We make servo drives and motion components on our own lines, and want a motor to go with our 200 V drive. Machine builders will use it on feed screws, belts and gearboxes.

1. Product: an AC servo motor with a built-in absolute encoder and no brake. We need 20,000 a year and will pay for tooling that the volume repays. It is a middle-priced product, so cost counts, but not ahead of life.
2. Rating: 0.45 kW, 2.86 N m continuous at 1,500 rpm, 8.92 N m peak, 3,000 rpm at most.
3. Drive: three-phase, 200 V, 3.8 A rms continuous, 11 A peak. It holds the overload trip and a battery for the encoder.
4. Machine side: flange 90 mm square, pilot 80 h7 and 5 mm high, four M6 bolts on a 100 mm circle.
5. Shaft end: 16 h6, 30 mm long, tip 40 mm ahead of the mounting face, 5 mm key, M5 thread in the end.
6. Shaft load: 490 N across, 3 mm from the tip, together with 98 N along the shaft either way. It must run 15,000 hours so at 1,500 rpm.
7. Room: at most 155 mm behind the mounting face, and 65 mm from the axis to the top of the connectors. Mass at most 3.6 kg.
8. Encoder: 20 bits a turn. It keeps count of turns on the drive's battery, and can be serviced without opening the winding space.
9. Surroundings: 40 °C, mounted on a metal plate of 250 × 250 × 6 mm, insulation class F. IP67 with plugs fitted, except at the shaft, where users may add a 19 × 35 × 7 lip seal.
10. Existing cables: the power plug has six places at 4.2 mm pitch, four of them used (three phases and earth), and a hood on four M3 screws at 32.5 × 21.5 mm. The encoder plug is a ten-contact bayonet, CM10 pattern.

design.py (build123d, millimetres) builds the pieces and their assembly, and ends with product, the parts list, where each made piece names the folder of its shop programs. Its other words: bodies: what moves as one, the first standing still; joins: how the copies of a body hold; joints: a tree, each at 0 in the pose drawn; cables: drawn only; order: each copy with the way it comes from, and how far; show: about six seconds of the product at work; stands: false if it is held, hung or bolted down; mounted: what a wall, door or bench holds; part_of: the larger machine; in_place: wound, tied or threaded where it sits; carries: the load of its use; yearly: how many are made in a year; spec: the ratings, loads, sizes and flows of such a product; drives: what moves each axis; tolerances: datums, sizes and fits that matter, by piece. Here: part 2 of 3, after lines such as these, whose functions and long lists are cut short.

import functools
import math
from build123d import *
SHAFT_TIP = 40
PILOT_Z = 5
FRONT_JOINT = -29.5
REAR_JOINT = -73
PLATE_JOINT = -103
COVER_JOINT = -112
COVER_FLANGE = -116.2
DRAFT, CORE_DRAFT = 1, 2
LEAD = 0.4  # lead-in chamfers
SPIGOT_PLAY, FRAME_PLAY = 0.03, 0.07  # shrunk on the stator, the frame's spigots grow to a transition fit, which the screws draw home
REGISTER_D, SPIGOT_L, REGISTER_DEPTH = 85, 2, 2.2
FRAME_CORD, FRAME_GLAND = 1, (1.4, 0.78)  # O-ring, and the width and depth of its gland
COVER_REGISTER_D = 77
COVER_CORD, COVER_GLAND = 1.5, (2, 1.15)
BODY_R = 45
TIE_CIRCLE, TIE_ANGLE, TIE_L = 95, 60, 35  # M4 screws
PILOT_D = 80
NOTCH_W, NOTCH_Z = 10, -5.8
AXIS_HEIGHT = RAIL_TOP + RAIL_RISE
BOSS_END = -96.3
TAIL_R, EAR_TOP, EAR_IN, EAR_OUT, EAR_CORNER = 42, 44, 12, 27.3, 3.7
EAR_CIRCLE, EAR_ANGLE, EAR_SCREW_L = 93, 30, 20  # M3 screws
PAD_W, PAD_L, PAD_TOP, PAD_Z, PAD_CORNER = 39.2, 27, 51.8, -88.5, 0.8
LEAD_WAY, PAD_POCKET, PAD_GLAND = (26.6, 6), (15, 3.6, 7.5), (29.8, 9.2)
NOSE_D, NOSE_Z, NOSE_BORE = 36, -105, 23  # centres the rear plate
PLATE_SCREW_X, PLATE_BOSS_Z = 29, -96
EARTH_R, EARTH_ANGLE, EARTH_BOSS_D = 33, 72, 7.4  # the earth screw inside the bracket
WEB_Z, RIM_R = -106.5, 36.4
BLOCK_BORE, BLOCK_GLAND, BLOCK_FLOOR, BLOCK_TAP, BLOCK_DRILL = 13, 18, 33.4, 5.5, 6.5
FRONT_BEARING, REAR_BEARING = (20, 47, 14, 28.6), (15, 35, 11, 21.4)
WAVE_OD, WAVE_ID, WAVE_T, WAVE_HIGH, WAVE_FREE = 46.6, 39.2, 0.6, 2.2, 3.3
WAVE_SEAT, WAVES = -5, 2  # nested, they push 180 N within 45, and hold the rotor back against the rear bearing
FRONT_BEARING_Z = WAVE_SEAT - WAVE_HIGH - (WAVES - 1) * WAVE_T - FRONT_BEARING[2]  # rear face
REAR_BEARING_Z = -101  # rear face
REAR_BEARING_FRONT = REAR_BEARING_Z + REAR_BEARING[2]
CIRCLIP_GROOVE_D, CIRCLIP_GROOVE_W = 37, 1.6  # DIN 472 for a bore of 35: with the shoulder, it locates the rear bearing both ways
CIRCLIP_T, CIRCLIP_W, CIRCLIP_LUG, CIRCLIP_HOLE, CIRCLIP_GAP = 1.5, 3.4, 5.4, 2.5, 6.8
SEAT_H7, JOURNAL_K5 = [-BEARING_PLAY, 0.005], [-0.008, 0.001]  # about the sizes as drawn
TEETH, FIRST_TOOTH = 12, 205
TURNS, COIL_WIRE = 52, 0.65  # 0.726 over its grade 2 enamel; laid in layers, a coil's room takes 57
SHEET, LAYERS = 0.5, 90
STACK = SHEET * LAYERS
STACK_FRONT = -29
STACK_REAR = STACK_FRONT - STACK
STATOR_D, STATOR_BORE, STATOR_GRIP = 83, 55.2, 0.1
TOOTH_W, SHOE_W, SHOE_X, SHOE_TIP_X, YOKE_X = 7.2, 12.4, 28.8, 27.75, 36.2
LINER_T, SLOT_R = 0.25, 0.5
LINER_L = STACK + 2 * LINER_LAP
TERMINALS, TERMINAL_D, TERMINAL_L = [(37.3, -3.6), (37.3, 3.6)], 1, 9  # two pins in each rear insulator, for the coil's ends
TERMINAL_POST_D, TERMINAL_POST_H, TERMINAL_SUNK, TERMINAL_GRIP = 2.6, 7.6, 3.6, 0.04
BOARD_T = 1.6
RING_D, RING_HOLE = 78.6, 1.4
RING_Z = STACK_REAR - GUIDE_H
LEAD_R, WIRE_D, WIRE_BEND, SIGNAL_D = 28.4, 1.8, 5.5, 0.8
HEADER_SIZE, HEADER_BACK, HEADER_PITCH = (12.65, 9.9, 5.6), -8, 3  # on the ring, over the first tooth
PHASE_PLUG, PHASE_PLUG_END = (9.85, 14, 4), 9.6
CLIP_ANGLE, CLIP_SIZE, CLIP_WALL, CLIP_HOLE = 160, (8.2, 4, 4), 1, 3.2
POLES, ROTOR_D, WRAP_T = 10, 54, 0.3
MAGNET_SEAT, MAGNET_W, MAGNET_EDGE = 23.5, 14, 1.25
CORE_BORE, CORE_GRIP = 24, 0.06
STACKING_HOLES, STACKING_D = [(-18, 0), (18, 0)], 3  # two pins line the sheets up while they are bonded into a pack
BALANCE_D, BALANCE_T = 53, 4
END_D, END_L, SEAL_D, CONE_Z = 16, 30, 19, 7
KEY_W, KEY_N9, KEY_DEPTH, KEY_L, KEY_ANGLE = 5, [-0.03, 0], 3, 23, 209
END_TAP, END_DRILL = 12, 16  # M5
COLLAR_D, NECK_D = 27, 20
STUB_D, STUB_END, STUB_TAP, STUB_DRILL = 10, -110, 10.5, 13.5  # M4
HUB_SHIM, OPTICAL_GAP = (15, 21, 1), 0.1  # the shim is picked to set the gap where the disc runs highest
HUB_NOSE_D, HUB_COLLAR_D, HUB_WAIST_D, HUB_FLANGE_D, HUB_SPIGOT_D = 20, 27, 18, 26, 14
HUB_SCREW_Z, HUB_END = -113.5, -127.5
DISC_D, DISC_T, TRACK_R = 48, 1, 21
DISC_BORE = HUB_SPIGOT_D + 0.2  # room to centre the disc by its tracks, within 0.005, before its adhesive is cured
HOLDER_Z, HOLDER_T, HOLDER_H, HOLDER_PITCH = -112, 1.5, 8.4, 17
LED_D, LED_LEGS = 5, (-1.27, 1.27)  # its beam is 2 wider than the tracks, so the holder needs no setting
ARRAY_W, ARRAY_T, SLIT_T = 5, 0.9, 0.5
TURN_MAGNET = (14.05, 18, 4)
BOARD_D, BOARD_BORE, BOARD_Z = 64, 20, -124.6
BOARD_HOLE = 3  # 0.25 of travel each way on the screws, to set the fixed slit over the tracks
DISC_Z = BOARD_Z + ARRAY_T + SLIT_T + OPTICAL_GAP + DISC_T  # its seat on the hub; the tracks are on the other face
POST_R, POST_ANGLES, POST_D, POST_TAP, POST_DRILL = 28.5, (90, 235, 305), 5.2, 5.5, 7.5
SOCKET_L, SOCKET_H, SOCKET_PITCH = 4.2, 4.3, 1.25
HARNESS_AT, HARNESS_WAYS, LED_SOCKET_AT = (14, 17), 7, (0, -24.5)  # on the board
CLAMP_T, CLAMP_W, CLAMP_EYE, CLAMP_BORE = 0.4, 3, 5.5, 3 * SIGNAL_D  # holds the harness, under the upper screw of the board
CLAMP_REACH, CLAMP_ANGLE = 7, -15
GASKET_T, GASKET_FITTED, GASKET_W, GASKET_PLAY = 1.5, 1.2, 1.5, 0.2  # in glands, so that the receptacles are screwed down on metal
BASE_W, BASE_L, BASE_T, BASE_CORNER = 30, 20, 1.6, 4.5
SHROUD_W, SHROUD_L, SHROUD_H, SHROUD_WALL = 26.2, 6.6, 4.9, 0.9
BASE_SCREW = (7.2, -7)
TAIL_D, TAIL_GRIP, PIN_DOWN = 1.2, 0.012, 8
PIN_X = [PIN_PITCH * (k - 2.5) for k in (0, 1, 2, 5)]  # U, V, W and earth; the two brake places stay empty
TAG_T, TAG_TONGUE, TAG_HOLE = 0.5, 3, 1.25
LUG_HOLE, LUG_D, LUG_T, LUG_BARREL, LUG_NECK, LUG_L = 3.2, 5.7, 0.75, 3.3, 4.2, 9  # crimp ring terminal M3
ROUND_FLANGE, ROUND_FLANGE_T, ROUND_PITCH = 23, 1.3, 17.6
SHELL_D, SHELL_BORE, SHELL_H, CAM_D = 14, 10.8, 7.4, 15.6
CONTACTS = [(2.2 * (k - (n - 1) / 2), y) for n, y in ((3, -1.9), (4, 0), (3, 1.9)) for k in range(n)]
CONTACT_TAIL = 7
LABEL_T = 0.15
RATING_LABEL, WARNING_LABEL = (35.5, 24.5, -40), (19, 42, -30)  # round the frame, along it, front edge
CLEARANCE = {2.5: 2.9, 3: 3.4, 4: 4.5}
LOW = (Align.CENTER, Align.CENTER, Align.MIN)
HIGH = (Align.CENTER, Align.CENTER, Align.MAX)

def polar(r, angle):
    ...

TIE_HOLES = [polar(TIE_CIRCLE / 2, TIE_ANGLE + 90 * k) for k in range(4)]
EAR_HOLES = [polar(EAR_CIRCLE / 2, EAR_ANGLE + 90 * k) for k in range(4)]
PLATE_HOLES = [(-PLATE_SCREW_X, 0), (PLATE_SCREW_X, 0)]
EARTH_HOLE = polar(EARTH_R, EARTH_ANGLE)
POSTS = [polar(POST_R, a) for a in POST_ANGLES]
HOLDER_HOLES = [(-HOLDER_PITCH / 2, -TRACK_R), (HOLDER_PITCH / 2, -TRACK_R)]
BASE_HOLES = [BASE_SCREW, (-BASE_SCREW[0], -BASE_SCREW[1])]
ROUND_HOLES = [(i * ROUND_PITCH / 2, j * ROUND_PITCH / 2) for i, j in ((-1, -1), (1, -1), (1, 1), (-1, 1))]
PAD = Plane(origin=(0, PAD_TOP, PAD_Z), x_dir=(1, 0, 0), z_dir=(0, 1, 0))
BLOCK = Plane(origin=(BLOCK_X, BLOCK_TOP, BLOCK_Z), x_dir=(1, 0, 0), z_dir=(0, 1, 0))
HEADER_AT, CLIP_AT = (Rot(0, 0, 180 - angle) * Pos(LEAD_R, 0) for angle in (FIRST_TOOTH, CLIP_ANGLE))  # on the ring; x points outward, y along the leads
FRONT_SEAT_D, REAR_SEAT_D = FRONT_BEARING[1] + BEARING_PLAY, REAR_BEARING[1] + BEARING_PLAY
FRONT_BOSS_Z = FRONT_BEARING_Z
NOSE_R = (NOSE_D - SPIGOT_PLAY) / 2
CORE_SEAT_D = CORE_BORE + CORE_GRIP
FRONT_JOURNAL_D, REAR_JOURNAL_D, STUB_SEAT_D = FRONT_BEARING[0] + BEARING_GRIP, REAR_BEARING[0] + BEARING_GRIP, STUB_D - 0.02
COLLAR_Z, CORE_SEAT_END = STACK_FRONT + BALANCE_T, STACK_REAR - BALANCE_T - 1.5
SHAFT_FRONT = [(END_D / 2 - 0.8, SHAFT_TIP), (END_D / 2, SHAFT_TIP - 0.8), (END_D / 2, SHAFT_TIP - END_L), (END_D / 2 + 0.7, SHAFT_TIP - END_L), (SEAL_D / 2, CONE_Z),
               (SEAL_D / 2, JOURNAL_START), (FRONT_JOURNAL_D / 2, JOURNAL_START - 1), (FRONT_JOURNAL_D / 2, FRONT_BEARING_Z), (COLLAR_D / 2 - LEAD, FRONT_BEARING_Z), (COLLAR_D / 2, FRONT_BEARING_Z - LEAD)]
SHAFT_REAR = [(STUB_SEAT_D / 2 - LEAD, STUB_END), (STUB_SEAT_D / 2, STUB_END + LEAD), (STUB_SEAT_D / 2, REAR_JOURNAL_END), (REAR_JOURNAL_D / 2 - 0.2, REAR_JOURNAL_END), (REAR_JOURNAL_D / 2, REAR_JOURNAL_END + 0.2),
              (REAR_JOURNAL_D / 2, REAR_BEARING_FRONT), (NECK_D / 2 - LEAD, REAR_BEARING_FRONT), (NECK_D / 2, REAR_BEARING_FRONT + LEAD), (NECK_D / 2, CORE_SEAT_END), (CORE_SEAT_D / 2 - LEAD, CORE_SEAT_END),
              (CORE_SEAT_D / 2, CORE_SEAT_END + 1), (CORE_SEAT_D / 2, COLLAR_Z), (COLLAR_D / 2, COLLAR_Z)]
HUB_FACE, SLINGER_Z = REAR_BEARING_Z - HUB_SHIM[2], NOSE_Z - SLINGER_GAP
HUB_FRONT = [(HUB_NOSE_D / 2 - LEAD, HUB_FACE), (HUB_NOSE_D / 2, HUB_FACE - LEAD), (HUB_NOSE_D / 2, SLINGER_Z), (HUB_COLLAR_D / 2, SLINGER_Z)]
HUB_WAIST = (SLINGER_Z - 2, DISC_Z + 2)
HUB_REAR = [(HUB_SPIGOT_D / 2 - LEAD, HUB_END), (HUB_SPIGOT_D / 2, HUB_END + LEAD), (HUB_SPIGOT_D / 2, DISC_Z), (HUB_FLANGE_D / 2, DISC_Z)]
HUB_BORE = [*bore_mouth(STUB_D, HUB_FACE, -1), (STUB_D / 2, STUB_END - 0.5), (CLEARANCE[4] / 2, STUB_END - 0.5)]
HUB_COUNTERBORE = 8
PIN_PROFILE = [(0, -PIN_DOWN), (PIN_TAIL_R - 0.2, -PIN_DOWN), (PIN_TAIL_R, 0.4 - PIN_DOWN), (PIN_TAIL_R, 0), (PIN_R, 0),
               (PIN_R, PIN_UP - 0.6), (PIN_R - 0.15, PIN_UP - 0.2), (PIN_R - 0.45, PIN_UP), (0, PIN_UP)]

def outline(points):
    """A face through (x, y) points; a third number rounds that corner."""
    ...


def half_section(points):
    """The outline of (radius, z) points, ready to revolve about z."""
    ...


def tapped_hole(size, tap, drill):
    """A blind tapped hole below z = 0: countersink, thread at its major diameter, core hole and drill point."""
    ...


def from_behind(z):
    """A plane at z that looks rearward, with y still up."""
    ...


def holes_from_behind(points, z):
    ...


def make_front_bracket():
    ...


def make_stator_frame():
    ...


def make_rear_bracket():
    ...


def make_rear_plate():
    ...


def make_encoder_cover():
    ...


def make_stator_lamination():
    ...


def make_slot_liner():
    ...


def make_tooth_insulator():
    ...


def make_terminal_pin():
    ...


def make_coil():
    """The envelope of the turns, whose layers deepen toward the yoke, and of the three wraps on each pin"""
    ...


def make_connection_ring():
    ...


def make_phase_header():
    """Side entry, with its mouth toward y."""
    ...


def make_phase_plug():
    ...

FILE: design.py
def make_lead_clip():
    """It holds the three leads side by side, and snaps into the ring by a split peg."""
    (width, length, height), peg = CLIP_SIZE, CLIP_HOLE / 2 - 0.05
    with BuildPart() as clip:
        Box(*CLIP_SIZE, align=LOW)
        with Locations((0, 0, CLIP_WALL)):
            Box(width - 2 * CLIP_WALL, length, height - 2 * CLIP_WALL, align=LOW, mode=Mode.SUBTRACT)
            Box(WIRE_D - 0.5, length, height, align=LOW, mode=Mode.SUBTRACT)
        revolve(half_section([(0, 0), (peg, 0), (peg, -BOARD_T), (peg + 0.35, -BOARD_T), (peg - 0.5, -BOARD_T - 1.6), (0, -BOARD_T - 1.6)]), Axis.Z)
        Box(1.4, length, BOARD_T + 2, align=HIGH, mode=Mode.SUBTRACT)
    return clip.part


# ---- Rotor
def make_shaft():
    with BuildPart() as shaft:
        revolve(half_section([(0, SHAFT_TIP), *SHAFT_FRONT, *SHAFT_REAR[::-1], (0, STUB_END)]), Axis.Z)
        with BuildSketch(Plane.YZ.offset(END_D / 2 - KEY_DEPTH)):
            with Locations((0, SHAFT_TIP)):
                SlotOverall(2 * KEY_L, KEY_W, rotation=90)
        extrude(amount=KEY_DEPTH + 1, mode=Mode.SUBTRACT)
        with Locations((0, 0, SHAFT_TIP)):
            add(tapped_hole(5, END_TAP, END_DRILL), mode=Mode.SUBTRACT)
            Cone(2.5, 3.1, 0.6, align=HIGH, mode=Mode.SUBTRACT)
        with Locations(from_behind(STUB_END)):
            add(tapped_hole(4, STUB_TAP, STUB_DRILL), mode=Mode.SUBTRACT)
    return shaft.part


def rotor_outline():
    """Ten flats for the magnets, with a ridge between each two that locates them."""
    edge = MAGNET_W / 2 + 0.1
    corners = [(MAGNET_SEAT + 0.6, -edge), (MAGNET_SEAT, -edge), (MAGNET_SEAT, edge), (MAGNET_SEAT + 0.6, edge)]
    return [tuple(Vector(x, y).rotate(Axis.Z, 360 / POLES * k))[:2] for k in range(POLES) for x, y in corners]


def make_rotor_lamination():
    with BuildPart() as lamination:
        extrude(outline(rotor_outline()), amount=SHEET)
        Hole(CORE_BORE / 2)
        with Locations(*STACKING_HOLES):
            Hole(STACKING_D / 2)
    return lamination.part


def make_magnet():
    """A loaf-shaped pole, thin at its edges against cogging."""
    crown = ROTOR_D / 2 - WRAP_T - MAGNET_SEAT
    with BuildPart() as magnet:
        with BuildSketch():
            with BuildLine():
                Polyline((MAGNET_EDGE, MAGNET_W / 2), (0, MAGNET_W / 2), (0, -MAGNET_W / 2), (MAGNET_EDGE, -MAGNET_W / 2))
                ThreePointArc((MAGNET_EDGE, -MAGNET_W / 2), (crown, 0), (MAGNET_EDGE, MAGNET_W / 2))
            make_face()
        extrude(amount=STACK, dir=(0, 0, 1))
    return magnet.part


def plain_ring(bore, outside, height):
    with BuildPart() as ring:
        Cylinder(outside / 2, height, align=LOW)
        Hole(bore / 2)
    return ring.part


def make_magnet_wrap():
    return plain_ring(ROTOR_D - 2 * WRAP_T, ROTOR_D, STACK)


def make_balance_plate():
    with BuildPart() as plate:
        Cylinder(BALANCE_D / 2, BALANCE_T, align=LOW)
        Hole(CORE_BORE / 2)
        chamfer(plate.edges().filter_by(GeomType.CIRCLE), LEAD)
    return plate.part


# ---- Encoder
def make_encoder_hub():
    front, rear = HUB_WAIST
    waist = [(HUB_COLLAR_D / 2, front), (HUB_WAIST_D / 2, front), (HUB_WAIST_D / 2, rear), (HUB_FLANGE_D / 2, rear)]
    screw_way = [(HUB_COUNTERBORE / 2, HUB_END), (HUB_COUNTERBORE / 2, HUB_SCREW_Z), (CLEARANCE[4] / 2, HUB_SCREW_Z)]
    with BuildPart() as hub:
        revolve(half_section([*HUB_FRONT, *waist, *HUB_REAR[::-1], *screw_way, *HUB_BORE[::-1]]), Axis.Z)
    return hub.part


def make_code_disc():
    return plain_ring(DISC_BORE, DISC_D, DISC_T)


def make_turn_magnet():
    return plain_ring(*TURN_MAGNET)


def make_shim(bore, outside, thickness):
    return plain_ring(bore + 0.05, outside, thickness)


def make_optics_holder():
    barrel = LED_D / 2 + 1.4
    with BuildPart() as holder:
        with BuildSketch():
            SlotCenterToCenter(HOLDER_PITCH, 2 * barrel + 0.6)
        extrude(amount=HOLDER_T)
        Cone(barrel + 0.15, barrel, HOLDER_H, align=LOW)
        Cone(LED_D / 2 + 0.12, LED_D / 2 + 0.02, HOLDER_H, align=LOW, mode=Mode.SUBTRACT)
        with GridLocations(HOLDER_PITCH, 0, 2, 1):
            Hole(CLEARANCE[2.5] / 2)
    return holder.part


def make_led():
    """Its flange lies below z = 0."""
    with BuildPart() as led:
        revolve(half_section([(0, -1), (2.9, -1), (2.9, 0), (LED_D / 2, 0), (LED_D / 2, 7.6, 2.4), (0, 7.6)]), Axis.Z)
        with Locations(*[(x, 0, -1) for x in LED_LEGS]):
            Box(0.5, 0.5, 2.8, align=HIGH)
    return led.part


def make_photodiode_array():
    with BuildPart() as array:
        Box(ARRAY_W, ARRAY_W, ARRAY_T, align=HIGH)
    return array.part


def make_fixed_slit():
    with BuildPart() as slit:
        Box(ARRAY_W, ARRAY_W, SLIT_T, align=HIGH)
    return slit.part


def make_encoder_board():
    with BuildPart() as board:
        Cylinder(BOARD_D / 2, BOARD_T, align=LOW)
        Hole(BOARD_BORE / 2)
        with Locations(*POSTS):
            Hole(BOARD_HOLE / 2)
    return board.part


def socket_width(ways):
    return 4.5 + SOCKET_PITCH * (ways - 1)


def plug_section(ways, play):
    """The keyed section of a signal plug, across x."""
    w, h = socket_width(ways) / 2 - 1 + play, SOCKET_H - 0.7 + play
    return Plane.YZ * outline([(-w, 0.8), (w, 0.8), (w, h - 0.8), (w - 0.8, h), (-w, h)])


def make_signal_socket(ways):
    """Side entry, with its mouth toward -x."""
    with BuildPart() as socket:
        Box(SOCKET_L, socket_width(ways), SOCKET_H, align=LOW)
        extrude(Pos(1, 0, 0) * plug_section(ways, 0), amount=4, dir=(-1, 0, 0), mode=Mode.SUBTRACT)
    return socket.part


def make_signal_plug(ways):
    with BuildPart() as plug:
        extrude(Pos(1, 0, 0) * plug_section(ways, 0.01), amount=6, dir=(-1, 0, 0))
    return plug.part


def make_harness_clamp():
    """Its eye lies at the origin, and its tail is bent shut round wires that run along x."""
    outer = CLAMP_BORE / 2 + CLAMP_T
    with BuildPart() as clamp:
        with BuildSketch(Plane.YZ):
            with Locations((-CLAMP_REACH, outer)):
                Circle(outer)
                Circle(CLAMP_BORE / 2, mode=Mode.SUBTRACT)
            Rectangle(CLAMP_REACH, 2 * CLAMP_T, align=(Align.MAX, Align.MIN), mode=Mode.SUBTRACT)
        extrude(amount=CLAMP_W / 2, both=True)
        with BuildSketch():
            Circle(CLAMP_EYE / 2)
            Rectangle(CLAMP_W, CLAMP_REACH, align=(Align.CENTER, Align.MAX))
            Circle(CLEARANCE[2.5] / 2, mode=Mode.SUBTRACT)
        extrude(amount=CLAMP_T)
    return clamp.part


# ---- Receptacles and labels
def base_outline():
    w, l, c = BASE_W / 2, BASE_L / 2, BASE_CORNER
    return [(-w + c, -l), (w - c, -l), (w, -l + c), (w, l - c), (w - c, l), (-w + c, l), (-w, l - c), (-w, -l + c)]


def tag_window():
    """The way for the earth tag through the shroud's wall; the base under it stays shut."""
    with BuildPart() as window:
        with Locations((PIN_X[3], -(SHROUD_L - SHROUD_WALL) / 2, BASE_T)):
            Box(TAG_TONGUE + 0.3, SHROUD_WALL + 0.4, TAG_T + 0.2, align=LOW)
    return window.part


def make_power_receptacle():
    with BuildPart() as receptacle:
        extrude(outline(base_outline()), amount=BASE_T)
        with BuildSketch(Plane.XY.offset(BASE_T)):
            RectangleRounded(SHROUD_W + 0.1, SHROUD_L + 0.1, 0.5)
        extrude(amount=SHROUD_H, taper=0.7)
        with BuildSketch(Plane.XY.offset(BASE_T)):  # keys
            with Locations((-9.6, -SHROUD_L / 2), (12, SHROUD_L / 2)):
                RectangleRounded(1.6, 2.6, 0.4)
        extrude(amount=SHROUD_H, taper=0.7)
        with BuildSketch(Plane.XY.offset(BASE_T + SHROUD_H)):
            RectangleRounded(SHROUD_W - 2 * SHROUD_WALL + 0.1, SHROUD_L - 2 * SHROUD_WALL + 0.1, 0.3)
        extrude(amount=-SHROUD_H, taper=0.7, mode=Mode.SUBTRACT)
        with BuildSketch():  # a sleeve for each pin
            with Locations(*[(x, 0) for x in PIN_X]):
                Circle(TAIL_D / 2 + 1)
        extrude(amount=-3, taper=DRAFT)
        with Locations(*[(x, 0) for x in PIN_X]):
            Hole(TAIL_D / 2)
        with Locations(*BASE_HOLES):
            Hole(CLEARANCE[3] / 2)
        add(tag_window(), mode=Mode.SUBTRACT)
    return receptacle.part


def make_power_pin():
    with BuildPart() as pin:
        revolve(half_section(PIN_PROFILE), Axis.Z)
    return pin.part


def tag_outline():
    x, y = BASE_SCREW
    left, right, wall = PIN_X[3] - TAG_TONGUE / 2, PIN_X[3] + TAG_TONGUE / 2, -SHROUD_L / 2 - 0.3
    return [(x - 3.3, y - 3, 2.9), (right + 1.3, y - 3, 3), (right + 1.3, wall, 0.5), (right, wall, 0.25), (right, 1.8, 0.8), (left, 1.8, 0.8), (left, wall, 0.25), (x - 3.3, wall, 2.9)]


def make_earth_tag():
    with BuildPart() as tag:
        extrude(outline(tag_outline()), amount=TAG_T)
        with Locations(BASE_SCREW):
            Hole(CLEARANCE[3] / 2)
        with Locations((PIN_X[3], 0)):
            Hole(TAG_HOLE / 2)
    return tag.part


def make_power_gasket():
    with BuildPart() as gasket:
        with BuildSketch():
            SlotOverall(*[size - GASKET_PLAY for size in PAD_GLAND])
            offset(amount=-GASKET_W, mode=Mode.SUBTRACT)
        extrude(amount=GASKET_T)
    return gasket.part


def round_flange():
    with BuildSketch() as sketch:
        RectangleRounded(ROUND_FLANGE, ROUND_FLANGE, (ROUND_FLANGE - ROUND_PITCH) / 2)
        with Locations(*ROUND_HOLES):
            Circle(3.2 / 2, mode=Mode.SUBTRACT)
    return sketch.face()


def make_encoder_gasket():
    outside = BLOCK_GLAND - GASKET_PLAY
    return plain_ring(outside - 2 * GASKET_W, outside, GASKET_T)

def make_encoder_receptacle():
    """Ten contacts in a bayonet shell, to the CM10-R10P pattern."""
    top = ROUND_FLANGE_T + SHELL_H
    ramp = [(-0.8, top + 1), (-0.8, top - 4.5), (0.2, top - 5.8), (2.2, top - 5.8), (2.8, top - 4.2), (2, top - 3.4), (4.6, top - 0.8), (4.6, top + 1)]
    with BuildPart() as receptacle:
        Cylinder(CAM_D / 2, top - 0.6, align=LOW)
        for k in range(3):  # the three bayonet tracks
            with BuildSketch(Plane.YZ.rotated((0, 0, 120 * k - 75)).offset(4)):
                add(outline(ramp))
            extrude(amount=5, mode=Mode.SUBTRACT)
        Cylinder(SHELL_D / 2, top, align=LOW)
        extrude(round_flange(), amount=ROUND_FLANGE_T, dir=(0, 0, 1))
        Cylinder(BLOCK_BORE / 2 - 0.4, CONTACT_TAIL - 2.5, align=HIGH)
        with Locations((0, 0, top)):
            CounterBoreHole(SHELL_BORE / 2, SHELL_BORE / 2 + 0.5, 1, SHELL_H - 1)
        with Locations((0, SHELL_BORE / 2, 0)):  # key
            Box(1.2, 1.2, top - 1, align=LOW)
        with Locations(*[(x, y, -CONTACT_TAIL) for x, y in CONTACTS]):
            Cylinder(0.35, CONTACT_TAIL + top - 2.5, align=LOW)
    return receptacle.part


def label(width, length):
    """A blank film that lies on the frame, about x, behind z = 0."""
    angle = math.degrees(width / BODY_R)
    with BuildPart() as film:
        with BuildSketch(Plane.XZ.rotated((0, 0, -angle / 2))):
            with Locations((BODY_R, 0)):
                Rectangle(LABEL_T, length, align=(Align.MIN, Align.MAX))
        revolve(axis=Axis.Z, revolution_arc=angle)
    return film.part


def make_rating_label():
    return label(*RATING_LABEL[:2])


def make_warning_label():
    return label(*WARNING_LABEL[:2])


# ---- Standard parts
def make_inner_ring(bore, outside, width, ring):
    with BuildPart() as inner:
        add(plain_ring(bore, ring, width))
        chamfer(inner.edges().filter_by(GeomType.CIRCLE).sort_by(SortBy.RADIUS)[:2], 0.4)
    return inner.part


def make_outer_ring(bore, outside, width, ring):
    """With its balls and its two seals, which lie a little below the faces."""
    seal, lip = outside / 2 - (outside - bore) / 7, ring / 2 + 0.25
    half = [(lip, 0.3), (seal, 0.3), (seal, 0), (outside / 2 - 0.4, 0), (outside / 2, 0.4)]
    with BuildPart() as outer:
        revolve(half_section(half + [(r, width - z) for r, z in half[::-1]]), Axis.Z)
    return outer.part


def make_circlip():
    """As it sits in its groove; it thins toward its lugs."""
    outer = CIRCLIP_GROOVE_D / 2
    reach, across = outer - CIRCLIP_LUG + CIRCLIP_HOLE, CIRCLIP_GAP / 2 + CIRCLIP_HOLE
    turn = math.degrees(math.asin(across / reach))
    with BuildPart() as circlip:
        with BuildSketch() as flat:
            Circle(outer + CIRCLIP_W)
            with Locations((0, -0.2 * CIRCLIP_W)):
                Circle(outer - 0.8 * CIRCLIP_W, mode=Mode.SUBTRACT)
            with Locations(Rot(0, 0, turn) * Pos(-CIRCLIP_GAP / 4, -outer)):
                Rectangle(2 * CIRCLIP_HOLE + CIRCLIP_GAP / 2, 2 * CIRCLIP_LUG)
            mirror(about=Plane.YZ)
            Circle(outer, mode=Mode.INTERSECT)
            Rectangle(CIRCLIP_GAP, 2 * outer, align=(Align.CENTER, Align.MAX), mode=Mode.SUBTRACT)
            fillet(flat.vertices(), 0.2 * CIRCLIP_W)
            with Locations(*[polar(reach, side * turn - 90) for side in (-1, 1)]):
                Circle(CIRCLIP_HOLE / 2, mode=Mode.SUBTRACT)
        extrude(amount=CIRCLIP_T)
    return circlip.part


def make_wave_washer():
    wave = (WAVE_HIGH - WAVE_T) / 2
    rims = [Edge.make_spline([(*polar(d / 2, a), wave + wave * math.cos(math.radians(3 * a))) for a in range(0, 360, 10)], periodic=True) for d in (WAVE_ID, WAVE_OD)]
    with BuildPart() as washer:
        extrude(Face.make_surface_from_curves(*rims), amount=WAVE_T, dir=(0, 0, 1))
    return washer.part


def make_ring_terminal():
    """Its wire leaves along x."""
    with BuildPart() as terminal:
        with BuildSketch():
            Circle(LUG_D / 2)
            Rectangle(LUG_NECK + 0.6, 0.85 * LUG_BARREL, align=(Align.MIN, Align.CENTER))
            Circle(LUG_HOLE / 2, mode=Mode.SUBTRACT)
        extrude(amount=LUG_T)
        with BuildSketch(Plane.YZ.offset(LUG_NECK)):
            with Locations((0, LUG_BARREL / 2)):
                Circle(LUG_BARREL / 2)
                Circle(LUG_BARREL / 2 - LUG_T, mode=Mode.SUBTRACT)
        extrude(amount=LUG_L - LUG_NECK)
    return terminal.part


SOCKET_HEADS = {3: (5.5, 2.5), 4: (7, 3)}  # ISO 4762: head, key
PAN_HEADS = {2.5: (5, 2.1), 3: (5.6, 2.4)}  # ISO 7045: head, height
LOCK_WASHERS = {3: (3.1, 5.6, 1), 4: (4.1, 7, 1.2)}  # DIN 7980: bore, outside, height


def shank(size, length):
    return [(0, -length), (0.38 * size, -length), (size / 2, 0.12 * size - length), (size / 2, 0)]


def make_socket_screw(size, length):
    head, key = SOCKET_HEADS[size]
    with BuildPart() as screw:
        revolve(half_section([*shank(size, length), (head / 2, 0), (head / 2, size, 0.1 * size), (0, size)]), Axis.Z)
        with BuildSketch(Plane.XY.offset(size)):
            RegularPolygon(key / 2, 6, major_radius=False)
        extrude(amount=-0.55 * size, mode=Mode.SUBTRACT)
    return screw.part


def make_pan_screw(size, length):
    head, height = PAN_HEADS[size]
    with BuildPart() as screw:
        revolve(half_section([*shank(size, length), (head / 2, 0), (head / 2, height, 0.55 * height), (0, height)]), Axis.Z)
        for turn in (0, 90):
            with BuildSketch(Plane.XZ.rotated((0, 0, turn))):
                add(outline([(-size / 2, height), (-size / 6, 0.3 * height), (size / 6, 0.3 * height), (size / 2, height)]))
            extrude(amount=size / 9, both=True, mode=Mode.SUBTRACT)
    return screw.part


def make_lock_washer(size):
    bore, outside, height = LOCK_WASHERS[size]
    with BuildPart() as washer:
        add(plain_ring(bore, outside, height))
        with Locations(Location((outside / 2, 0, height / 2), (30, 0, 0))):
            Box(outside / 2, 0.25, 4 * height, mode=Mode.SUBTRACT)
    return washer.part


def make_o_ring(bore, cord):
    with BuildPart() as ring:
        Torus((bore + cord) / 2, cord / 2)
    return ring.part


# ---- Places in the product, which lies on its rails with the shaft along +x
MOTOR = Plane(origin=(0, 0, AXIS_HEIGHT), x_dir=(0, 1, 0), z_dir=(1, 0, 0)).location
ROTOR = MOTOR * Rot(0, 0, KEY_ANGLE)
TOOTH = [MOTOR * Rot(0, 0, FIRST_TOOTH + 360 / TEETH * k) for k in range(TEETH)]
POLE = [ROTOR * Rot(0, 0, 360 / POLES * k) for k in range(POLES)]
OVER = Rot(180, 0, 0)
STACK_MIDDLE = Pos(0, 0, STACK_FRONT - STACK / 2)
POWER = MOTOR * PAD.location
SIGNAL = MOTOR * BLOCK.location
EARTH = MOTOR * Pos(*EARTH_HOLE, PLATE_BOSS_Z) * Rot(0, 0, EARTH_ANGLE - 90)
RING = MOTOR * from_behind(RING_Z).location
HEADER, CLIP = (RING * at * Pos(0, 0, BOARD_T) for at in (HEADER_AT, CLIP_AT))
OPTICS = MOTOR * from_behind(HOLDER_Z).location * Pos(0, -TRACK_R)
BOARD = MOTOR * from_behind(BOARD_Z).location
SOCKET = BOARD * Pos(*HARNESS_AT, BOARD_T)
LED_SOCKET = BOARD * Pos(*LED_SOCKET_AT, BOARD_T) * Rot(0, 0, 90)
CLAMP = BOARD * Location((*POSTS[0], BOARD_T), CLAMP_ANGLE)
SEAL_SINK = FRAME_GLAND[1] / 2, COVER_GLAND[1] / 2

if __name__ == "__main__":
    stator_lamination, rotor_lamination = make_stator_lamination(), make_rotor_lamination()
    liner, insulator, coil, magnet, balance_plate = make_slot_liner(), make_tooth_insulator(), make_coil(), make_magnet(), make_balance_plate()
    frame_seal, cover_seal = make_o_ring(REGISTER_D, FRAME_CORD), make_o_ring(COVER_REGISTER_D, COVER_CORD)
    tie_screw, cover_screw, plate_screw = make_socket_screw(4, TIE_L), make_socket_screw(3, EAR_SCREW_L), make_socket_screw(3, 8)
    power_screw, short_screw, encoder_screw = make_pan_screw(3, 8), make_pan_screw(3, 6), make_pan_screw(2.5, 6)
    tie_washer, small_washer, pin = make_lock_washer(4), make_lock_washer(3), make_power_pin()
    wave_washer, terminal_pin = make_wave_washer(), make_terminal_pin()
    tie_seats = [MOTOR * Pos(x, y, NOTCH_Z) for x, y in TIE_HOLES] + [MOTOR * at for at in holes_from_behind(TIE_HOLES, BOSS_END)]
    ear_seats = [MOTOR * at for at in holes_from_behind(EAR_HOLES, COVER_FLANGE)]
    power_seats = [POWER * Pos(x, y, BASE_T + lift) for (x, y), lift in zip(BASE_HOLES, (TAG_T, 0))]
    encoder_seats = holes_from_behind(HOLDER_HOLES, HOLDER_Z - HOLDER_T) + holes_from_behind(POSTS[:1], BOARD_Z - BOARD_T - CLAMP_T) + holes_from_behind(POSTS[1:], BOARD_Z - BOARD_T)
    assembly = Compound(children=[
        MOTOR * make_front_bracket(),  # Front bracket-1
        MOTOR * make_stator_frame(),  # Stator frame-1
        MOTOR * make_rear_bracket(),  # Rear bracket-1
        MOTOR * make_rear_plate(),  # Rear plate-1
        MOTOR * make_encoder_cover(),  # Encoder cover-1
        *[tooth * Pos(0, 0, STACK_REAR + SHEET * k) * stator_lamination for tooth in TOOTH for k in range(LAYERS)],  # Stator lamination
        *[tooth * STACK_MIDDLE * side * liner for tooth in TOOTH for side in (Pos(), OVER)],  # Slot liner
        *[tooth * STACK_MIDDLE * end * Pos(0, 0, STACK / 2) * insulator for tooth in TOOTH for end in (Pos(), OVER)],  # Tooth insulator
        *[tooth * STACK_MIDDLE * coil for tooth in TOOTH],  # Stator coil
        *[tooth * from_behind(STACK_REAR - TERMINAL_POST_H + TERMINAL_SUNK).location * Pos(-x, y) * terminal_pin for tooth in TOOTH for x, y in TERMINALS],  # Terminal pin
        RING * make_connection_ring(),  # Connection ring-1
        HEADER * make_phase_header(),  # Phase header-1
        HEADER * make_phase_plug(),  # Phase plug-1
        CLIP * make_lead_clip(),  # Lead clip-1
        ROTOR * make_shaft(),  # Shaft-1
        *[ROTOR * Pos(0, 0, STACK_FRONT - SHEET * (k + 1)) * rotor_lamination for k in range(LAYERS)],  # Rotor lamination
        *[ROTOR * Pos(0, 0, z) * balance_plate for z in (STACK_FRONT, STACK_REAR - BALANCE_T)],  # Balance plate
        *[pole * Pos(MAGNET_SEAT, 0, STACK_REAR) * magnet for pole in POLE],  # Rotor magnet
        ROTOR * Pos(0, 0, STACK_REAR) * make_magnet_wrap(),  # Magnet wrap-1
        ROTOR * Pos(0, 0, FRONT_BEARING_Z) * make_inner_ring(*FRONT_BEARING),  # Front bearing inner ring-1
        MOTOR * Pos(0, 0, FRONT_BEARING_Z) * make_outer_ring(*FRONT_BEARING),  # Front bearing outer ring-1
        ROTOR * Pos(0, 0, REAR_BEARING_Z) * make_inner_ring(*REAR_BEARING),  # Rear bearing inner ring-1
        MOTOR * Pos(0, 0, REAR_BEARING_Z) * make_outer_ring(*REAR_BEARING),  # Rear bearing outer ring-1
        MOTOR * Pos(0, 0, REAR_BEARING_FRONT) * make_circlip(),  # Bearing circlip-1
        *[MOTOR * Pos(0, 0, WAVE_SEAT - WAVE_HIGH - WAVE_T * k) * wave_washer for k in range(WAVES)],  # Wave washer
        ROTOR * Pos(0, 0, HUB_FACE) * make_shim(*HUB_SHIM),  # Hub shim-1
        ROTOR * make_encoder_hub(),  # Encoder hub-1
        ROTOR * from_behind(HUB_SCREW_Z).location * make_socket_screw(4, 12),  # Hub screw, thread lock-1
        ROTOR * from_behind(DISC_Z).location * make_code_disc(),  # Code disc-1
        ROTOR * from_behind(DISC_Z - DISC_T).location * make_turn_magnet(),  # Turn-count magnet-1
        OPTICS * make_optics_holder(),  # Optics holder-1
        OPTICS * make_led(),  # Encoder LED-1
        BOARD * make_encoder_board(),  # Encoder board-1
        BOARD * Pos(0, -TRACK_R) * make_photodiode_array(),  # Photodiode array-1
        BOARD * Pos(0, -TRACK_R, -ARRAY_T) * make_fixed_slit(),  # Fixed slit-1
        SOCKET * make_signal_socket(HARNESS_WAYS),  # Harness socket-1
        SOCKET * make_signal_plug(HARNESS_WAYS),  # Harness plug-1
        CLAMP * make_harness_clamp(),  # Harness clamp-1
        LED_SOCKET * make_signal_socket(len(LED_LEGS)),  # Emitter socket-1
        LED_SOCKET * make_signal_plug(len(LED_LEGS)),  # Emitter plug-1
        POWER * Pos(0, 0, -(GASKET_T + GASKET_FITTED) / 2) * make_power_gasket(),  # Power gasket-1
        POWER * make_power_receptacle(),  # Power receptacle-1
        POWER * Pos(0, 0, BASE_T) * make_earth_tag(),  # Earth tag-1
        *[POWER * Pos(x, 0, BASE_T + lift) * pin for x, lift in zip(PIN_X, (0, 0, 0, TAG_T))],  # Power pin
        SIGNAL * Pos(0, 0, -(GASKET_T + GASKET_FITTED) / 2) * make_encoder_gasket(),  # Encoder gasket-1
        SIGNAL * make_encoder_receptacle(),  # Encoder receptacle-1
        *[MOTOR * Pos(0, 0, z) * frame_seal for z in (FRONT_JOINT + SEAL_SINK[0], REAR_JOINT - SEAL_SINK[0])],  # Frame O-ring
        *[MOTOR * Pos(0, 0, z - SEAL_SINK[1]) * cover_seal for z in (PLATE_JOINT, COVER_JOINT)],  # Cover O-ring
        *[seat * tie_washer for seat in tie_seats],  # Lock washer M4
        *[seat * Pos(0, 0, LOCK_WASHERS[4][2]) * tie_screw for seat in tie_seats],  # Bracket screw
        *[seat * small_washer for seat in ear_seats],  # Lock washer M3
        *[seat * Pos(0, 0, LOCK_WASHERS[3][2]) * cover_screw for seat in ear_seats],  # Cover screw
        *[MOTOR * seat * plate_screw for seat in holes_from_behind(PLATE_HOLES, WEB_Z)],  # Plate screw, thread lock
        *[MOTOR * seat * encoder_screw for seat in encoder_seats],  # Encoder screw, thread lock
        *[seat * small_washer for seat in (*power_seats, EARTH * Pos(0, 0, LUG_T))],  # Bright lock washer
        EARTH * make_ring_terminal(),  # Earth terminal-1
        EARTH * Pos(0, 0, LUG_T + LOCK_WASHERS[3][2]) * short_screw,  # Earth screw-1
        *[seat * Pos(0, 0, LOCK_WASHERS[3][2]) * power_screw for seat in power_seats],  # Power receptacle screw
        *[SIGNAL * Pos(x, y, ROUND_FLANGE_T) * short_screw for x, y in ROUND_HOLES],  # Encoder receptacle screw, thread lock
        MOTOR * Pos(0, 0, RATING_LABEL[2]) * Rot(0, 0, 90) * make_rating_label(),  # Rating label-1
        MOTOR * Pos(0, 0, WARNING_LABEL[2]) * make_warning_label(),  # Warning label-1
    ])


def spot(place, x=0, y=0, z=0):
    return [round(v, 3) for v in (place * Pos(x, y, z)).position]


def way(place, x=0, y=0, z=0):
    return [round(v, 4) for v in (place * Pos(x, y, z)).position - place.position]


def copies(name, count, first=1):
    return [f"{name}-{k}" for k in range(first, first + count)]


def put(names, direction, travel):
    return {"put": [names] if isinstance(names, str) else names, "from": direction, "travel": travel}


def wire(d, colour, *points):
    return {"d": d, "finish": f"{colour} plastic", "through": [["housing", spot(place, *at), way(place, *heading)] for place, at, heading in points]}


def bought(name, material, finish, grams, **more):
    return {"bought": name, "material": material, "finish": finish, "grams": grams, **more}


def made(folder, material, finish, **more):
    return {"folder": folder, "material": material, "finish": finish, **more}


FRONT, BACK, UP = [1, 0, 0], [-1, 0, 0], [0, 0, 1]
STACKS = [copies("Stator lamination", LAYERS, 1 + LAYERS * k) for k in range(TEETH)]
CORE, MAGNETS, COILS = copies("Rotor lamination", LAYERS), copies("Rotor magnet", POLES), copies("Stator coil", TEETH)
LINERS, INSULATORS, COIL_PINS = ([copies(name, 2, 1 + 2 * k) for k in range(TEETH)] for name in ("Slot liner", "Tooth insulator", "Terminal pin"))
PINS = copies("Power pin", 4)
PLUGS = [("Phase plug-1", "Phase header-1"), ("Harness plug-1", "Harness socket-1"), ("Emitter plug-1", "Emitter socket-1")]


def pack_steps(sheets):
    """The die stacks the sheets on two pins as it blanks them, and their varnish is baked into one pack"""
    return [{"put": sheets[:1]}, *[put(sheet, FRONT, 5) for sheet in sheets[1:]]]


def tooth_steps(k):
    """Insulate one segment and wind it; the liners' flaps stand open until then, and are folded down over the coil"""
    return [*pack_steps(STACKS[k]), put(INSULATORS[k][0], FRONT, 10), put(INSULATORS[k][1], BACK, 10), put(COIL_PINS[k], BACK, 10),
            put(LINERS[k][0], way(TOOTH[k], y=1), 12), put(LINERS[k][1], way(TOOTH[k], y=-1), 12), {"put": [COILS[k]], "in_place": "wound"}]


def phase_lead(k, colour):
    """From its plug it follows the ring, through the clip, and rises into the pad."""
    lane, level, bend = 1 - k, RING_Z - BOARD_T - 3.5, CLIP_ANGLE - 35
    side = lane * (WIRE_D + 0.1)
    return wire(WIRE_D, colour, (HEADER, (lane * HEADER_PITCH, PHASE_PLUG_END, HEADER_SIZE[2] / 2), (0, 1, 0)), (CLIP, (side, 0, CLIP_SIZE[2] / 2), (0, 1, 0)),
                (MOTOR, (*polar(LEAD_R + side, bend), level), (*polar(1, bend - 90), 0)), (MOTOR, (PIN_X[k], RING_D / 2 - 4, level), (0, 1, 0)),
                (POWER, (PIN_X[k], 0, BASE_T - PIN_DOWN), (0, 0, 1)))


def earth_lead():
    """It lies behind the ring too."""
    r = WIRE_BEND
    return wire(WIRE_D, "#9bbf1f", (EARTH, (LUG_L - 1, 0, LUG_BARREL / 2), (1, 0, 0)), (EARTH, (LUG_L + r, -r, 3), (0, -1, 0.2)), (EARTH, (LUG_L, -2 * r, 5), (-1, 0, 0.2)),
                (MOTOR, (PIN_X[3] + 1, 24, PAD_Z - 1), (0, 1, 0.1)), (POWER, (PIN_X[3], 0, BASE_T + TAG_T - PIN_DOWN), (0, 0, 1)))


def harness_wire(k, colour):
    """One of a bundle over the board. Past the clamp, its loop lets the cover swing open, and is too short to reach the hub or the disc."""
    (x, y), lane = sorted(CONTACTS)[k + 1], k - HARNESS_WAYS // 2
    strand = sorted([(0, 0), *[polar(SIGNAL_D, angle) for angle in range(0, 360, 60)]])[k]
    held = [CLAMP * Location((side * CLAMP_W / 2, -CLAMP_REACH, CLAMP_T + CLAMP_BORE / 2), 180) for side in (1, -1)]
    loop = [BOARD * Location((*at, 6), heading) for at, heading in (((-16, 18), 180), ((-21, 23), 90))]
    return wire(SIGNAL_D, colour, (SOCKET, (-5, -lane * SOCKET_PITCH, 2.2), (-1, 0, 0)), *[(place, (0, *strand), (1, 0, 0)) for place in held + loop],
                (SIGNAL, (x, y, -CONTACT_TAIL), (0, 0, 1)))


def led_wire(k, colour):
    """It passes round the board's rim, 9 clear of the disc."""
    x, rim = SOCKET_PITCH * (k - 0.5), BOARD_D / 2 + 1.5
    return wire(SIGNAL_D, colour, (OPTICS, (LED_LEGS[k], -0.25, -3.3), (0, -1, 0)), (OPTICS, (x, TRACK_R - rim, 4), (0, 0, 1)), (BOARD, (x, -rim, 0), (0, 0, 1)),
                (LED_SOCKET, (-5, -x, 2.2), (1, 0, 0)))


BLACK, DIE_CAST, RESIN = "#141416 paint", "aluminium A380", "PBT-GF30 V0"
READ_HEAD = "nonius photodiode array, QFN 5 x 5, with its glass reticle aligned and bonded on it"
product = {
    "name": "AC servo motor 0.45 kW, 90 mm flange",
    "yearly": 20000,
    "pieces": {
        "Front bracket": made("front_bracket", DIE_CAST, BLACK),  # mounting face, pilot and seal seat are turned bright after painting
        "Stator frame": made("stator_frame", "aluminium 6063-T6", BLACK),
        "Rear bracket": made("rear_bracket", DIE_CAST, BLACK),
        "Rear plate": made("rear_plate", DIE_CAST, BLACK),
        "Encoder cover": made("encoder_cover", DIE_CAST, BLACK),
        "Stator lamination": made("stator_lamination", "electrical steel M400-50A", "steel"),
        # Like the wire, the liner comes on a reel: the winding machine cuts and creases it for each slot.
        "Slot liner": bought(f"NMN slot insulation strip {LINER_T} x {LINER_L}, aramid paper on both sides of polyester film, class F, 155 C", "aramid paper laminate", "#efe6c8 plastic", 0.34),
        "Tooth insulator": made("tooth_insulator", RESIN, "#e8e2d0 plastic"),
        "Stator coil": bought(f"enamelled copper winding wire {COIL_WIRE} mm, grade 2, class H, {TURNS} turns", "copper", "copper", 21),
        "Terminal pin": bought(f"knurled terminal pin {TERMINAL_D} x {TERMINAL_L}, tinned brass", "brass", "tin", 0.06),
        "Connection ring": made("connection_ring", "FR4", "green"),
        "Phase header": bought("board header, side entry, 3 ways at 3 mm, Micro-Fit pattern, 600 V, 12 A, 125 C", "LCP", "black plastic", 1),
        "Phase plug": bought("keyed latching plug with crimp contacts, 3 ways at 3 mm, Micro-Fit pattern, 600 V, 12 A, 125 C", "PA46", "black plastic", 0.9),
        "Lead clip": bought(f"push-mount wire clip for a {CLIP_HOLE} hole, 150 C", "PA46", "white plastic", 0.1),
        "Shaft": made("shaft", "steel C45", "bright steel"),
        "Rotor lamination": made("rotor_lamination", "electrical steel M400-50A", "steel"),
        "Balance plate": made("balance_plate", "brass C360", "brass"),  # each is drilled as the finished rotor's balance asks
        "Rotor magnet": bought("neodymium loaf magnet N38UH, 14 x 3.2 x 45, nickel plated", "neodymium", "nickel", 12.2),
        "Magnet wrap": bought("resin-impregnated glass banding tape 0.3 mm", "glass fibre", "#c9b56a plastic", 4),
        "Front bearing inner ring": {"bought": "BEARING 6204"},  # both bearings are sealed and greased for life
        "Front bearing outer ring": {"bought": "BEARING 6204"},
        "Rear bearing inner ring": {"bought": "BEARING 6202"},
        "Rear bearing outer ring": {"bought": "BEARING 6202"},
        "Bearing circlip": bought("bore circlip DIN 472 35 x 1.5, groove 37 x 1.6", "spring steel", "blackened spring steel", 3.3),
        "Wave washer": bought(f"wave spring washer for bearing 6204, 46.6 x 39.2 x 0.6, free height {WAVE_FREE}, 90 N at {WAVE_HIGH}", "spring steel", "bright steel", 2.3, flexible=True),
        "Hub shim": bought("shim ring 15 x 21 x 1, steel, DIN 988, graded in steps of 0.01", "steel strip, cold rolled", "steel", 1.3),
        "Encoder hub": made("encoder_hub", "stainless steel 303", "stainless steel"),
        "Hub screw, thread lock": {"bought": "ISO4762 M4x12"},
        "Code disc": bought("encoder code disc 48 x 14.2 x 1, chromium on glass, 1024 lines with nonius tracks and a centring circle", "glass", "clear", 4.1),
        # Resin-bonded, so that it gives as the hub inside it grows in the heat
        "Turn-count magnet": bought("ring magnet 18 x 14 x 4, magnetised across, compression-bonded neodymium, Br 0.65 T, epoxy coated, 150 C",
                                    "bonded neodymium", "#202022 paint", 2.4),
        "Optics holder": made("optics_holder", RESIN, "black plastic"),
        "Encoder LED": bought("collimated infrared LED 5 mm, 850 nm, 1.4 V, 0.02 W", "epoxy", "clear", 0.3),
        "Photodiode array": bought(READ_HEAD, "epoxy", "black plastic", 0.07),
        "Fixed slit": bought(READ_HEAD, "glass", "clear", 0.03),
        "Encoder board": made("encoder_board", "FR4", "green"),
        "Harness socket": bought("board socket JST GH SM07B-GHS-TB, 7 ways", "PA6", "white plastic", 0.3),
        "Harness plug": bought("keyed plug JST GHR-07V-S, 7 ways", "PA6", "white plastic", 0.2),
        "Harness clamp": bought("bendable wire clamp with an eye for M2.5, steel strip 0.4, its tail coated, 150 C", "steel, tinned", "tin", 0.2),
        "Emitter socket": bought("board socket JST GH SM02B-GHS-TB, 2 ways", "PA6", "white plastic", 0.15),
        "Emitter plug": bought("keyed plug JST GHR-02V-S, 2 ways", "PA6", "white plastic", 0.1),
        "Power gasket": made("power_gasket", "rubber NBR", "black rubber"),
        "Power receptacle": made("power_receptacle", RESIN, "black plastic"),
        "Earth tag": made("earth_tag", "brass C260", "brass"),
        "Power pin": made("power_pin", "brass C260", "gold"),
        "Earth terminal": bought("crimp ring terminal M3, without sleeve, 0.5-1.5 mm2", "copper, tinned", "tin", 0.4),
        "Earth screw": {"bought": "ISO7045 M3x6", "finish": "zinc steel"},
        "Encoder gasket": made("encoder_gasket", "rubber NBR", "black rubber"),
        "Encoder receptacle": bought("circular bayonet receptacle CM10-R10P, 10 pins, 3 A, IP67", "PBT-GF30", "black plastic", 5),
        "Frame O-ring": {"bought": f"ORING {REGISTER_D}x{FRAME_CORD}"},
        "Cover O-ring": {"bought": f"ORING {COVER_REGISTER_D}x{COVER_CORD}"},
        "Lock washer M4": bought("spring lock washer M4, DIN 7980, square section, 4.1 x 7 x 1.2", "spring steel", "blackened steel", 0.2),
        "Bracket screw": {"bought": f"ISO4762 M4x{TIE_L}", "finish": "blackened steel"},
        "Lock washer M3": bought("spring lock washer M3, DIN 7980, square section, 3.1 x 5.6 x 1", "spring steel", "blackened steel", 0.1),
        "Cover screw": {"bought": f"ISO4762 M3x{EAR_SCREW_L}", "finish": "blackened steel"},
        "Plate screw, thread lock": {"bought": "ISO4762 M3x8"},
        "Encoder screw, thread lock": {"bought": "ISO7045 M2.5x6"},
        "Bright lock washer": bought("spring lock washer M3, DIN 7980, square section, 3.1 x 5.6 x 1", "spring steel", "nickel", 0.1),
        "Power receptacle screw": {"bought": "ISO7045 M3x8", "finish": "nickel"},
        "Encoder receptacle screw, thread lock": {"bought": "ISO7045 M3x6", "finish": "zinc steel"},
        "Rating label": made("rating_label", "PET", "#d8d8dc plastic"),
        "Warning label": made("warning_label", "PET", "#e6e6e6 plastic"),
    },
    "bodies": {
        "housing": ["Front bracket-1"],
        "rotor": ["Shaft-1", *CORE, *copies("Balance plate", 2), *MAGNETS, "Magnet wrap-1", "Front bearing inner ring-1", "Rear bearing inner ring-1",
                  "Hub shim-1", "Encoder hub-1", "Hub screw, thread lock-1", "Code disc-1", "Turn-count magnet-1"],
    },
    "joins": [
        *[[a, b, "glue"] for stack in (*STACKS, CORE) for a, b in zip(stack, stack[1:])],  # bonding varnish
        *[[stack[LAYERS // 2], "Stator frame-1", "glue"] for stack in STACKS],  # the frame is shrunk on every sheet, with retaining compound
        *[[part, coil, "tie"] for coil, liners, insulators in zip(COILS, LINERS, INSULATORS) for part in liners + insulators],
        *[[insulator, stack[end], "glue"] for stack, pair in zip(STACKS, INSULATORS) for insulator, end in zip(pair, (-1, 0))],  # impregnating varnish
        *[[pin, insulators[1], "press"] for pins, insulators in zip(COIL_PINS, INSULATORS) for pin in pins],
        *[[pin, part, "solder"] for pins, coil in zip(COIL_PINS, COILS) for pin in pins for part in (coil, "Connection ring-1")],
        ["Phase header-1", "Connection ring-1", "solder"],
        ["Lead clip-1", "Connection ring-1", "snap"],
        *[[part, "Shaft-1", "press"] for part in (*CORE, *copies("Balance plate", 2), "Front bearing inner ring-1", "Rear bearing inner ring-1")],
        *[[magnet, sheet, "glue"] for magnet in MAGNETS for sheet in CORE[LAYERS // 6::LAYERS // 3]],
        *[["Magnet wrap-1", magnet, "glue"] for magnet in MAGNETS],  # the tape's resin
        ["Rear bearing outer ring-1", "Rear bracket-1", "glue"],  # retaining compound, against creep
        ["Bearing circlip-1", "Rear bracket-1", "snap"],
        ["Code disc-1", "Encoder hub-1", "glue"],
        ["Turn-count magnet-1", "Encoder hub-1", "glue"],
        ["Encoder LED-1", "Optics holder-1", "glue"],
        *[[part, "Encoder board-1", "solder"] for part in ("Photodiode array-1", "Harness socket-1", "Emitter socket-1")],
        *[[plug, socket, "press"] for plug, socket in PLUGS],  # each latches, and a finger frees it
        *[[pin, "Power receptacle-1", "press"] for pin in PINS],
        [PINS[3], "Earth tag-1", "solder"],
        ["Rating label-1", "Stator frame-1", "glue"],
        ["Warning label-1", "Stator frame-1", "glue"],
    ],
    "joints": [{"name": "shaft", "type": "hinge", "on": "housing", "moves": "rotor", "at": spot(MOTOR), "axis": FRONT}],
    "drives": [{"joint": "shaft", "by": ["Stator coil-1", "Rotor magnet-1"], "rated": 2.86, "peak": 8.92, "speed": 18000, "brake": False}],
    # Rails, all from the separate servo drive, which also holds the overload trip and the safe torque cut-off:
    #   U, V, W: 200 V, 3.8 A rated, 11 A peak; power pins 1 to 3, leads of 0.75 mm2 in ETFE, phase plug, connection ring, four coils in series a phase, star point.
    #   With magnets at 100 C that gives 0.87 N m an ampere and 9.2 N m at the peak; the cold winding induces 173 V at 3000 rpm.
    #   A phase has 1.4 ohm cold. At 3.8 A the hot winding loses 87 W and, on a plate of 250 x 250 x 6, rises 85 K of the 105 that class F allows.
    #   Earth: power pin 6, a lead of 0.75 mm2 to its own screw in the rear bracket, and the tag under a receptacle screw; bare joint faces bond the other housings.
    #   5 V, 0.1 A, with the RS-485 pair and frame: encoder receptacle, harness, encoder board, which feeds the LED 12 mA by the emitter plug.
    #   Battery 3.6 V: the same harness; it keeps the turn count with 10 microamperes while the 5 V are off, and gives under 1 while they are on. There is no brake and no fan.
    # The leads are soldered to the loose receptacles' tails on the bench, each under a shrunk sleeve
    "cables": [
        *[phase_lead(k, colour) for k, colour in enumerate(("red", "white", "blue"))],
        earth_lead(),
        *[harness_wire(k, colour) for k, colour in enumerate(("red", "black", "blue", "white", "orange", "brown", "green"))],
        *[led_wire(k, colour) for k, colour in enumerate(("black", "red"))],
    ],
    "order": [
        *[{"group": f"tooth {k + 1}", "steps": tooth_steps(k)} for k in range(TEETH)],
        {"group": "ring", "steps": [{"put": ["Connection ring-1"]}, put(["Phase header-1", "Lead clip-1"], BACK, 8)]},
        {"group": "stator", "steps": [
            {"put": ["@tooth 1"]},
            *[put(f"@tooth {k + 1}", BACK, 70) for k in range(1, TEETH)],
            put("Stator frame-1", FRONT, 70),  # heated to 150 C
            put("@ring", BACK, 15)]},  # any tooth may lie under the header, which faces the pad's side; then the windings are varnished and baked
        {"group": "rotor core", "steps": pack_steps(CORE[::-1])},
        {"group": "rotor", "steps": [
            {"put": ["Shaft-1"]},
            *[put(part, BACK, 90) for part in ("Balance plate-1", "@rotor core", "Balance plate-2")],
            *[put(magnet, way(pole, x=1), 15) for magnet, pole in zip(MAGNETS, POLE)],
            {"put": ["Magnet wrap-1"], "in_place": "wound"},
            put(["Front bearing inner ring-1", "Front bearing outer ring-1"], FRONT, 65)]},
        {"group": "power socket", "steps": [{"put": ["Power receptacle-1"]}, put("Earth tag-1", FRONT, 15), put(PINS, UP, 18)]},
        {"group": "optics", "steps": [{"put": ["Optics holder-1"]}, put("Encoder LED-1", FRONT, 12)]},
        {"group": "board", "steps": [{"put": ["Encoder board-1"]}, put(["Photodiode array-1", "Fixed slit-1"], FRONT, 8), put(["Harness socket-1", "Emitter socket-1"], BACK, 8)]},
        {"group": "rear bracket", "steps": [
            {"put": ["Rear bracket-1"]},
            put(["Rear bearing inner ring-1", "Rear bearing outer ring-1"], FRONT, 35),
            put("Bearing circlip-1", FRONT, 25),
            put("Power gasket-1", UP, 10),
            put("@power socket", UP, 20),  # its leads go down through the pad into the open bracket
            put(copies("Bright lock washer", 2), UP, 10),
            put(copies("Power receptacle screw", 2), UP, 15),
            *[put(part, FRONT, 35) for part in ("Earth terminal-1", "Bright lock washer-3", "Earth screw-1")]]},
        {"group": "cover", "steps": [
            {"put": ["Encoder cover-1"]}, put("Encoder gasket-1", UP, 10), put("Encoder receptacle-1", UP, 15), put(copies("Encoder receptacle screw, thread lock", 4), UP, 15)]},
        {"put": ["@stator"]},
        put("Frame O-ring-2", BACK, 20),

        put("Phase plug-1", way(HEADER, y=1), 8),  # with the bracket held 30 off and turned toward the header; the leads are pressed into their clip
        put("@rear bracket", BACK, 40),
        put(copies("Lock washer M4", 4, 5), BACK, 15),
        put(copies("Bracket screw", 4, 5), BACK, 45),
        put("@rotor", FRONT, 100),  # guided by a jig, and pressed into the rear inner ring, which a sleeve backs through the nose
        put("Frame O-ring-1", FRONT, 75),
        *[put(washer, FRONT, 50) for washer in copies("Wave washer", WAVES)[::-1]],
        put("Front bracket-1", FRONT, 75),
        put(copies("Lock washer M4", 4), FRONT, 15),
        put(copies("Bracket screw", 4), FRONT, 45),
        put("Cover O-ring-1", BACK, 15),
        put("Rear plate-1", BACK, 20),
        put(copies("Plate screw, thread lock", 2), BACK, 30),
        put("@optics", BACK, 25),
        put(copies("Encoder screw, thread lock", 2), BACK, 25),
        put("Hub shim-1", BACK, 30),
        put("Encoder hub-1", BACK, 30),
        put("Hub screw, thread lock-1", BACK, 30),  # at any angle: the encoder stores its offset from the poles
        put("Code disc-1", BACK, 10),  # centred under a camera on the turning shaft, then cured by ultraviolet light
        put("Turn-count magnet-1", BACK, 10),
        put("@board", BACK, 15),
        put("Emitter plug-1", way(LED_SOCKET, x=-1), 5),
        put("Harness clamp-1", BACK, 10),
        put(copies("Encoder screw, thread lock", 3, 3), BACK, 12),  # tightened once the board is set on the live signal of the three tracks
        put("Cover O-ring-2", BACK, 25),
        put("Harness plug-1", way(SOCKET, x=-1), 5),  # with the cover swung open beside the board; then the clamp is bent shut round the wires
        put("@cover", BACK, 35),
        put(copies("Lock washer M3", 4), BACK, 28),
        put(copies("Cover screw", 4), BACK, 30),
        put("Rating label-1", UP, 10),
        put("Warning label-1", [0, 1, 0], 10),
    ],
    "tolerances": {
        "Front bracket": {"general": "ISO 2768-mK", "datums": [[0, -PILOT_D / 2 - 2, 0], [PILOT_D / 2, 0, PILOT_Z / 2]], "features": [
            {"at": [PILOT_D / 2, 0, PILOT_Z / 2], "size": "h7", "ra": 1.6},
            {"at": [FRONT_SEAT_D / 2, 0, FRONT_BOSS_Z + 5], "size": SEAT_H7, "position": 0.04, "ra": 0.8},
            {"at": [REGISTER_D / 2, 0, FRONT_JOINT + SPIGOT_L - 0.3], "size": "H7", "position": 0.04},
            {"at": [0, -BODY_R + 0.4, FRONT_JOINT], "place": 0.04},
            {"at": [WAVE_ID / 2, 0, WAVE_SEAT], "place": 0.04}]},
        "Stator frame": {"general": "ISO 2768-mK", "datums": [[0, -BODY_R + 0.4, REAR_JOINT], [STATOR_D / 2, 0, STACK_FRONT - STACK / 2]], "features": [
            {"at": [STATOR_D / 2, 0, STACK_FRONT - STACK / 2], "size": [-0.035, 0], "ra": 1.6},  # grips the stator by 0.08 to 0.155, and still when hot
            *[{"at": [(REGISTER_D - FRAME_PLAY) / 2, 0, z], "size": "h6", "position": 0.03} for z in (FRONT_JOINT + 1, REAR_JOINT - 1)],
            {"at": [0, -BODY_R + 0.4, FRONT_JOINT], "place": 0.04}]},
        "Stator lamination": {"general": "ISO 2768-fH", "datums": [[YOKE_X, 0, 0]], "features": [
            {"at": [(STATOR_D + STATOR_GRIP) / 2, 0, SHEET / 2], "size": [-0.02, 0.02]}]},  # over the closed ring of packs, as a ground carbide lamination die holds it
        "Rear bracket": {"general": "ISO 2768-mK", "datums": [[0, -BODY_R + 0.4, REAR_JOINT], [REGISTER_D / 2, 0, REAR_JOINT - SPIGOT_L + 0.3]], "features": [
            {"at": [REGISTER_D / 2, 0, REAR_JOINT - SPIGOT_L + 0.3], "size": "H7"},
            {"at": [REAR_SEAT_D / 2, 0, REAR_BEARING_Z + 5], "size": SEAT_H7, "position": 0.03, "ra": 0.8},
            {"at": [NOSE_R, 0, NOSE_Z + 1], "size": "h7", "position": 0.04},
            {"at": [REAR_SEAT_D / 2 - 1.5, 0, REAR_BEARING_Z], "place": 0.04},
            {"at": [CIRCLIP_GROOVE_D / 2 - 0.5, 0, REAR_BEARING_FRONT + CIRCLIP_GROOVE_W], "place": 0.05},
            {"at": [0, -TRACK_R, PLATE_JOINT], "place": 0.04}]},
        "Rear plate": {"general": "ISO 2768-mK", "datums": [[0, -RIM_R, PLATE_JOINT], [NOSE_D / 2, 0, PLATE_JOINT - 2]], "features": [
            {"at": [NOSE_D / 2, 0, PLATE_JOINT - 2], "size": "H7"},
            {"at": [(COVER_REGISTER_D - SPIGOT_PLAY) / 2, 0, COVER_JOINT - 1], "size": "h7", "position": 0.05},
            *[{"at": [*polar(POST_R + 2, angle), BOARD_Z], "place": 0.02} for angle in POST_ANGLES]]},
        "Encoder cover": {"general": "ISO 2768-mK", "datums": [[0, -TAIL_R + 0.7, COVER_JOINT], [COVER_REGISTER_D / 2, 0, COVER_JOINT - SPIGOT_L + 0.3]], "features": [
            {"at": [COVER_REGISTER_D / 2, 0, COVER_JOINT - SPIGOT_L + 0.3], "size": "H8"}]},
        "Shaft": {"general": "ISO 2768-mK", "datums": [[COLLAR_D / 2 - 2, 0, FRONT_BEARING_Z], [FRONT_JOURNAL_D / 2, 0, FRONT_BEARING_Z + 5]], "features": [
            {"at": [-END_D / 2, 0, SHAFT_TIP - END_L / 2], "size": "h6", "position": 0.02, "ra": 0.8},
            {"at": [END_D / 2 - KEY_DEPTH / 2, 0, SHAFT_TIP - KEY_L], "size": KEY_N9},  # the keyway's width, at its round end
            {"at": [FRONT_JOURNAL_D / 2, 0, FRONT_BEARING_Z + 5], "size": JOURNAL_K5, "ra": 0.4},
            {"at": [CORE_SEAT_D / 2, 0, COLLAR_Z - 2], "size": "h7", "position": 0.03},
            {"at": [REAR_JOURNAL_D / 2, 0, REAR_BEARING_Z + 5], "size": JOURNAL_K5, "position": 0.01, "ra": 0.4},
            {"at": [NECK_D / 2 - 1, 0, REAR_BEARING_FRONT], "place": 0.04},
            {"at": [STUB_SEAT_D / 2, 0, STUB_END + 4], "size": "h6", "position": 0.01}]},
        "Rotor lamination": {"general": "ISO 2768-fH", "datums": [[0, MAGNET_SEAT - 5, 0], [CORE_BORE / 2, 0, SHEET / 2]], "features": [
            {"at": [CORE_BORE / 2, 0, SHEET / 2], "size": [-0.03, 0.03]}]},  # 0.01 to 0.09 tight on the seat, before its knurl
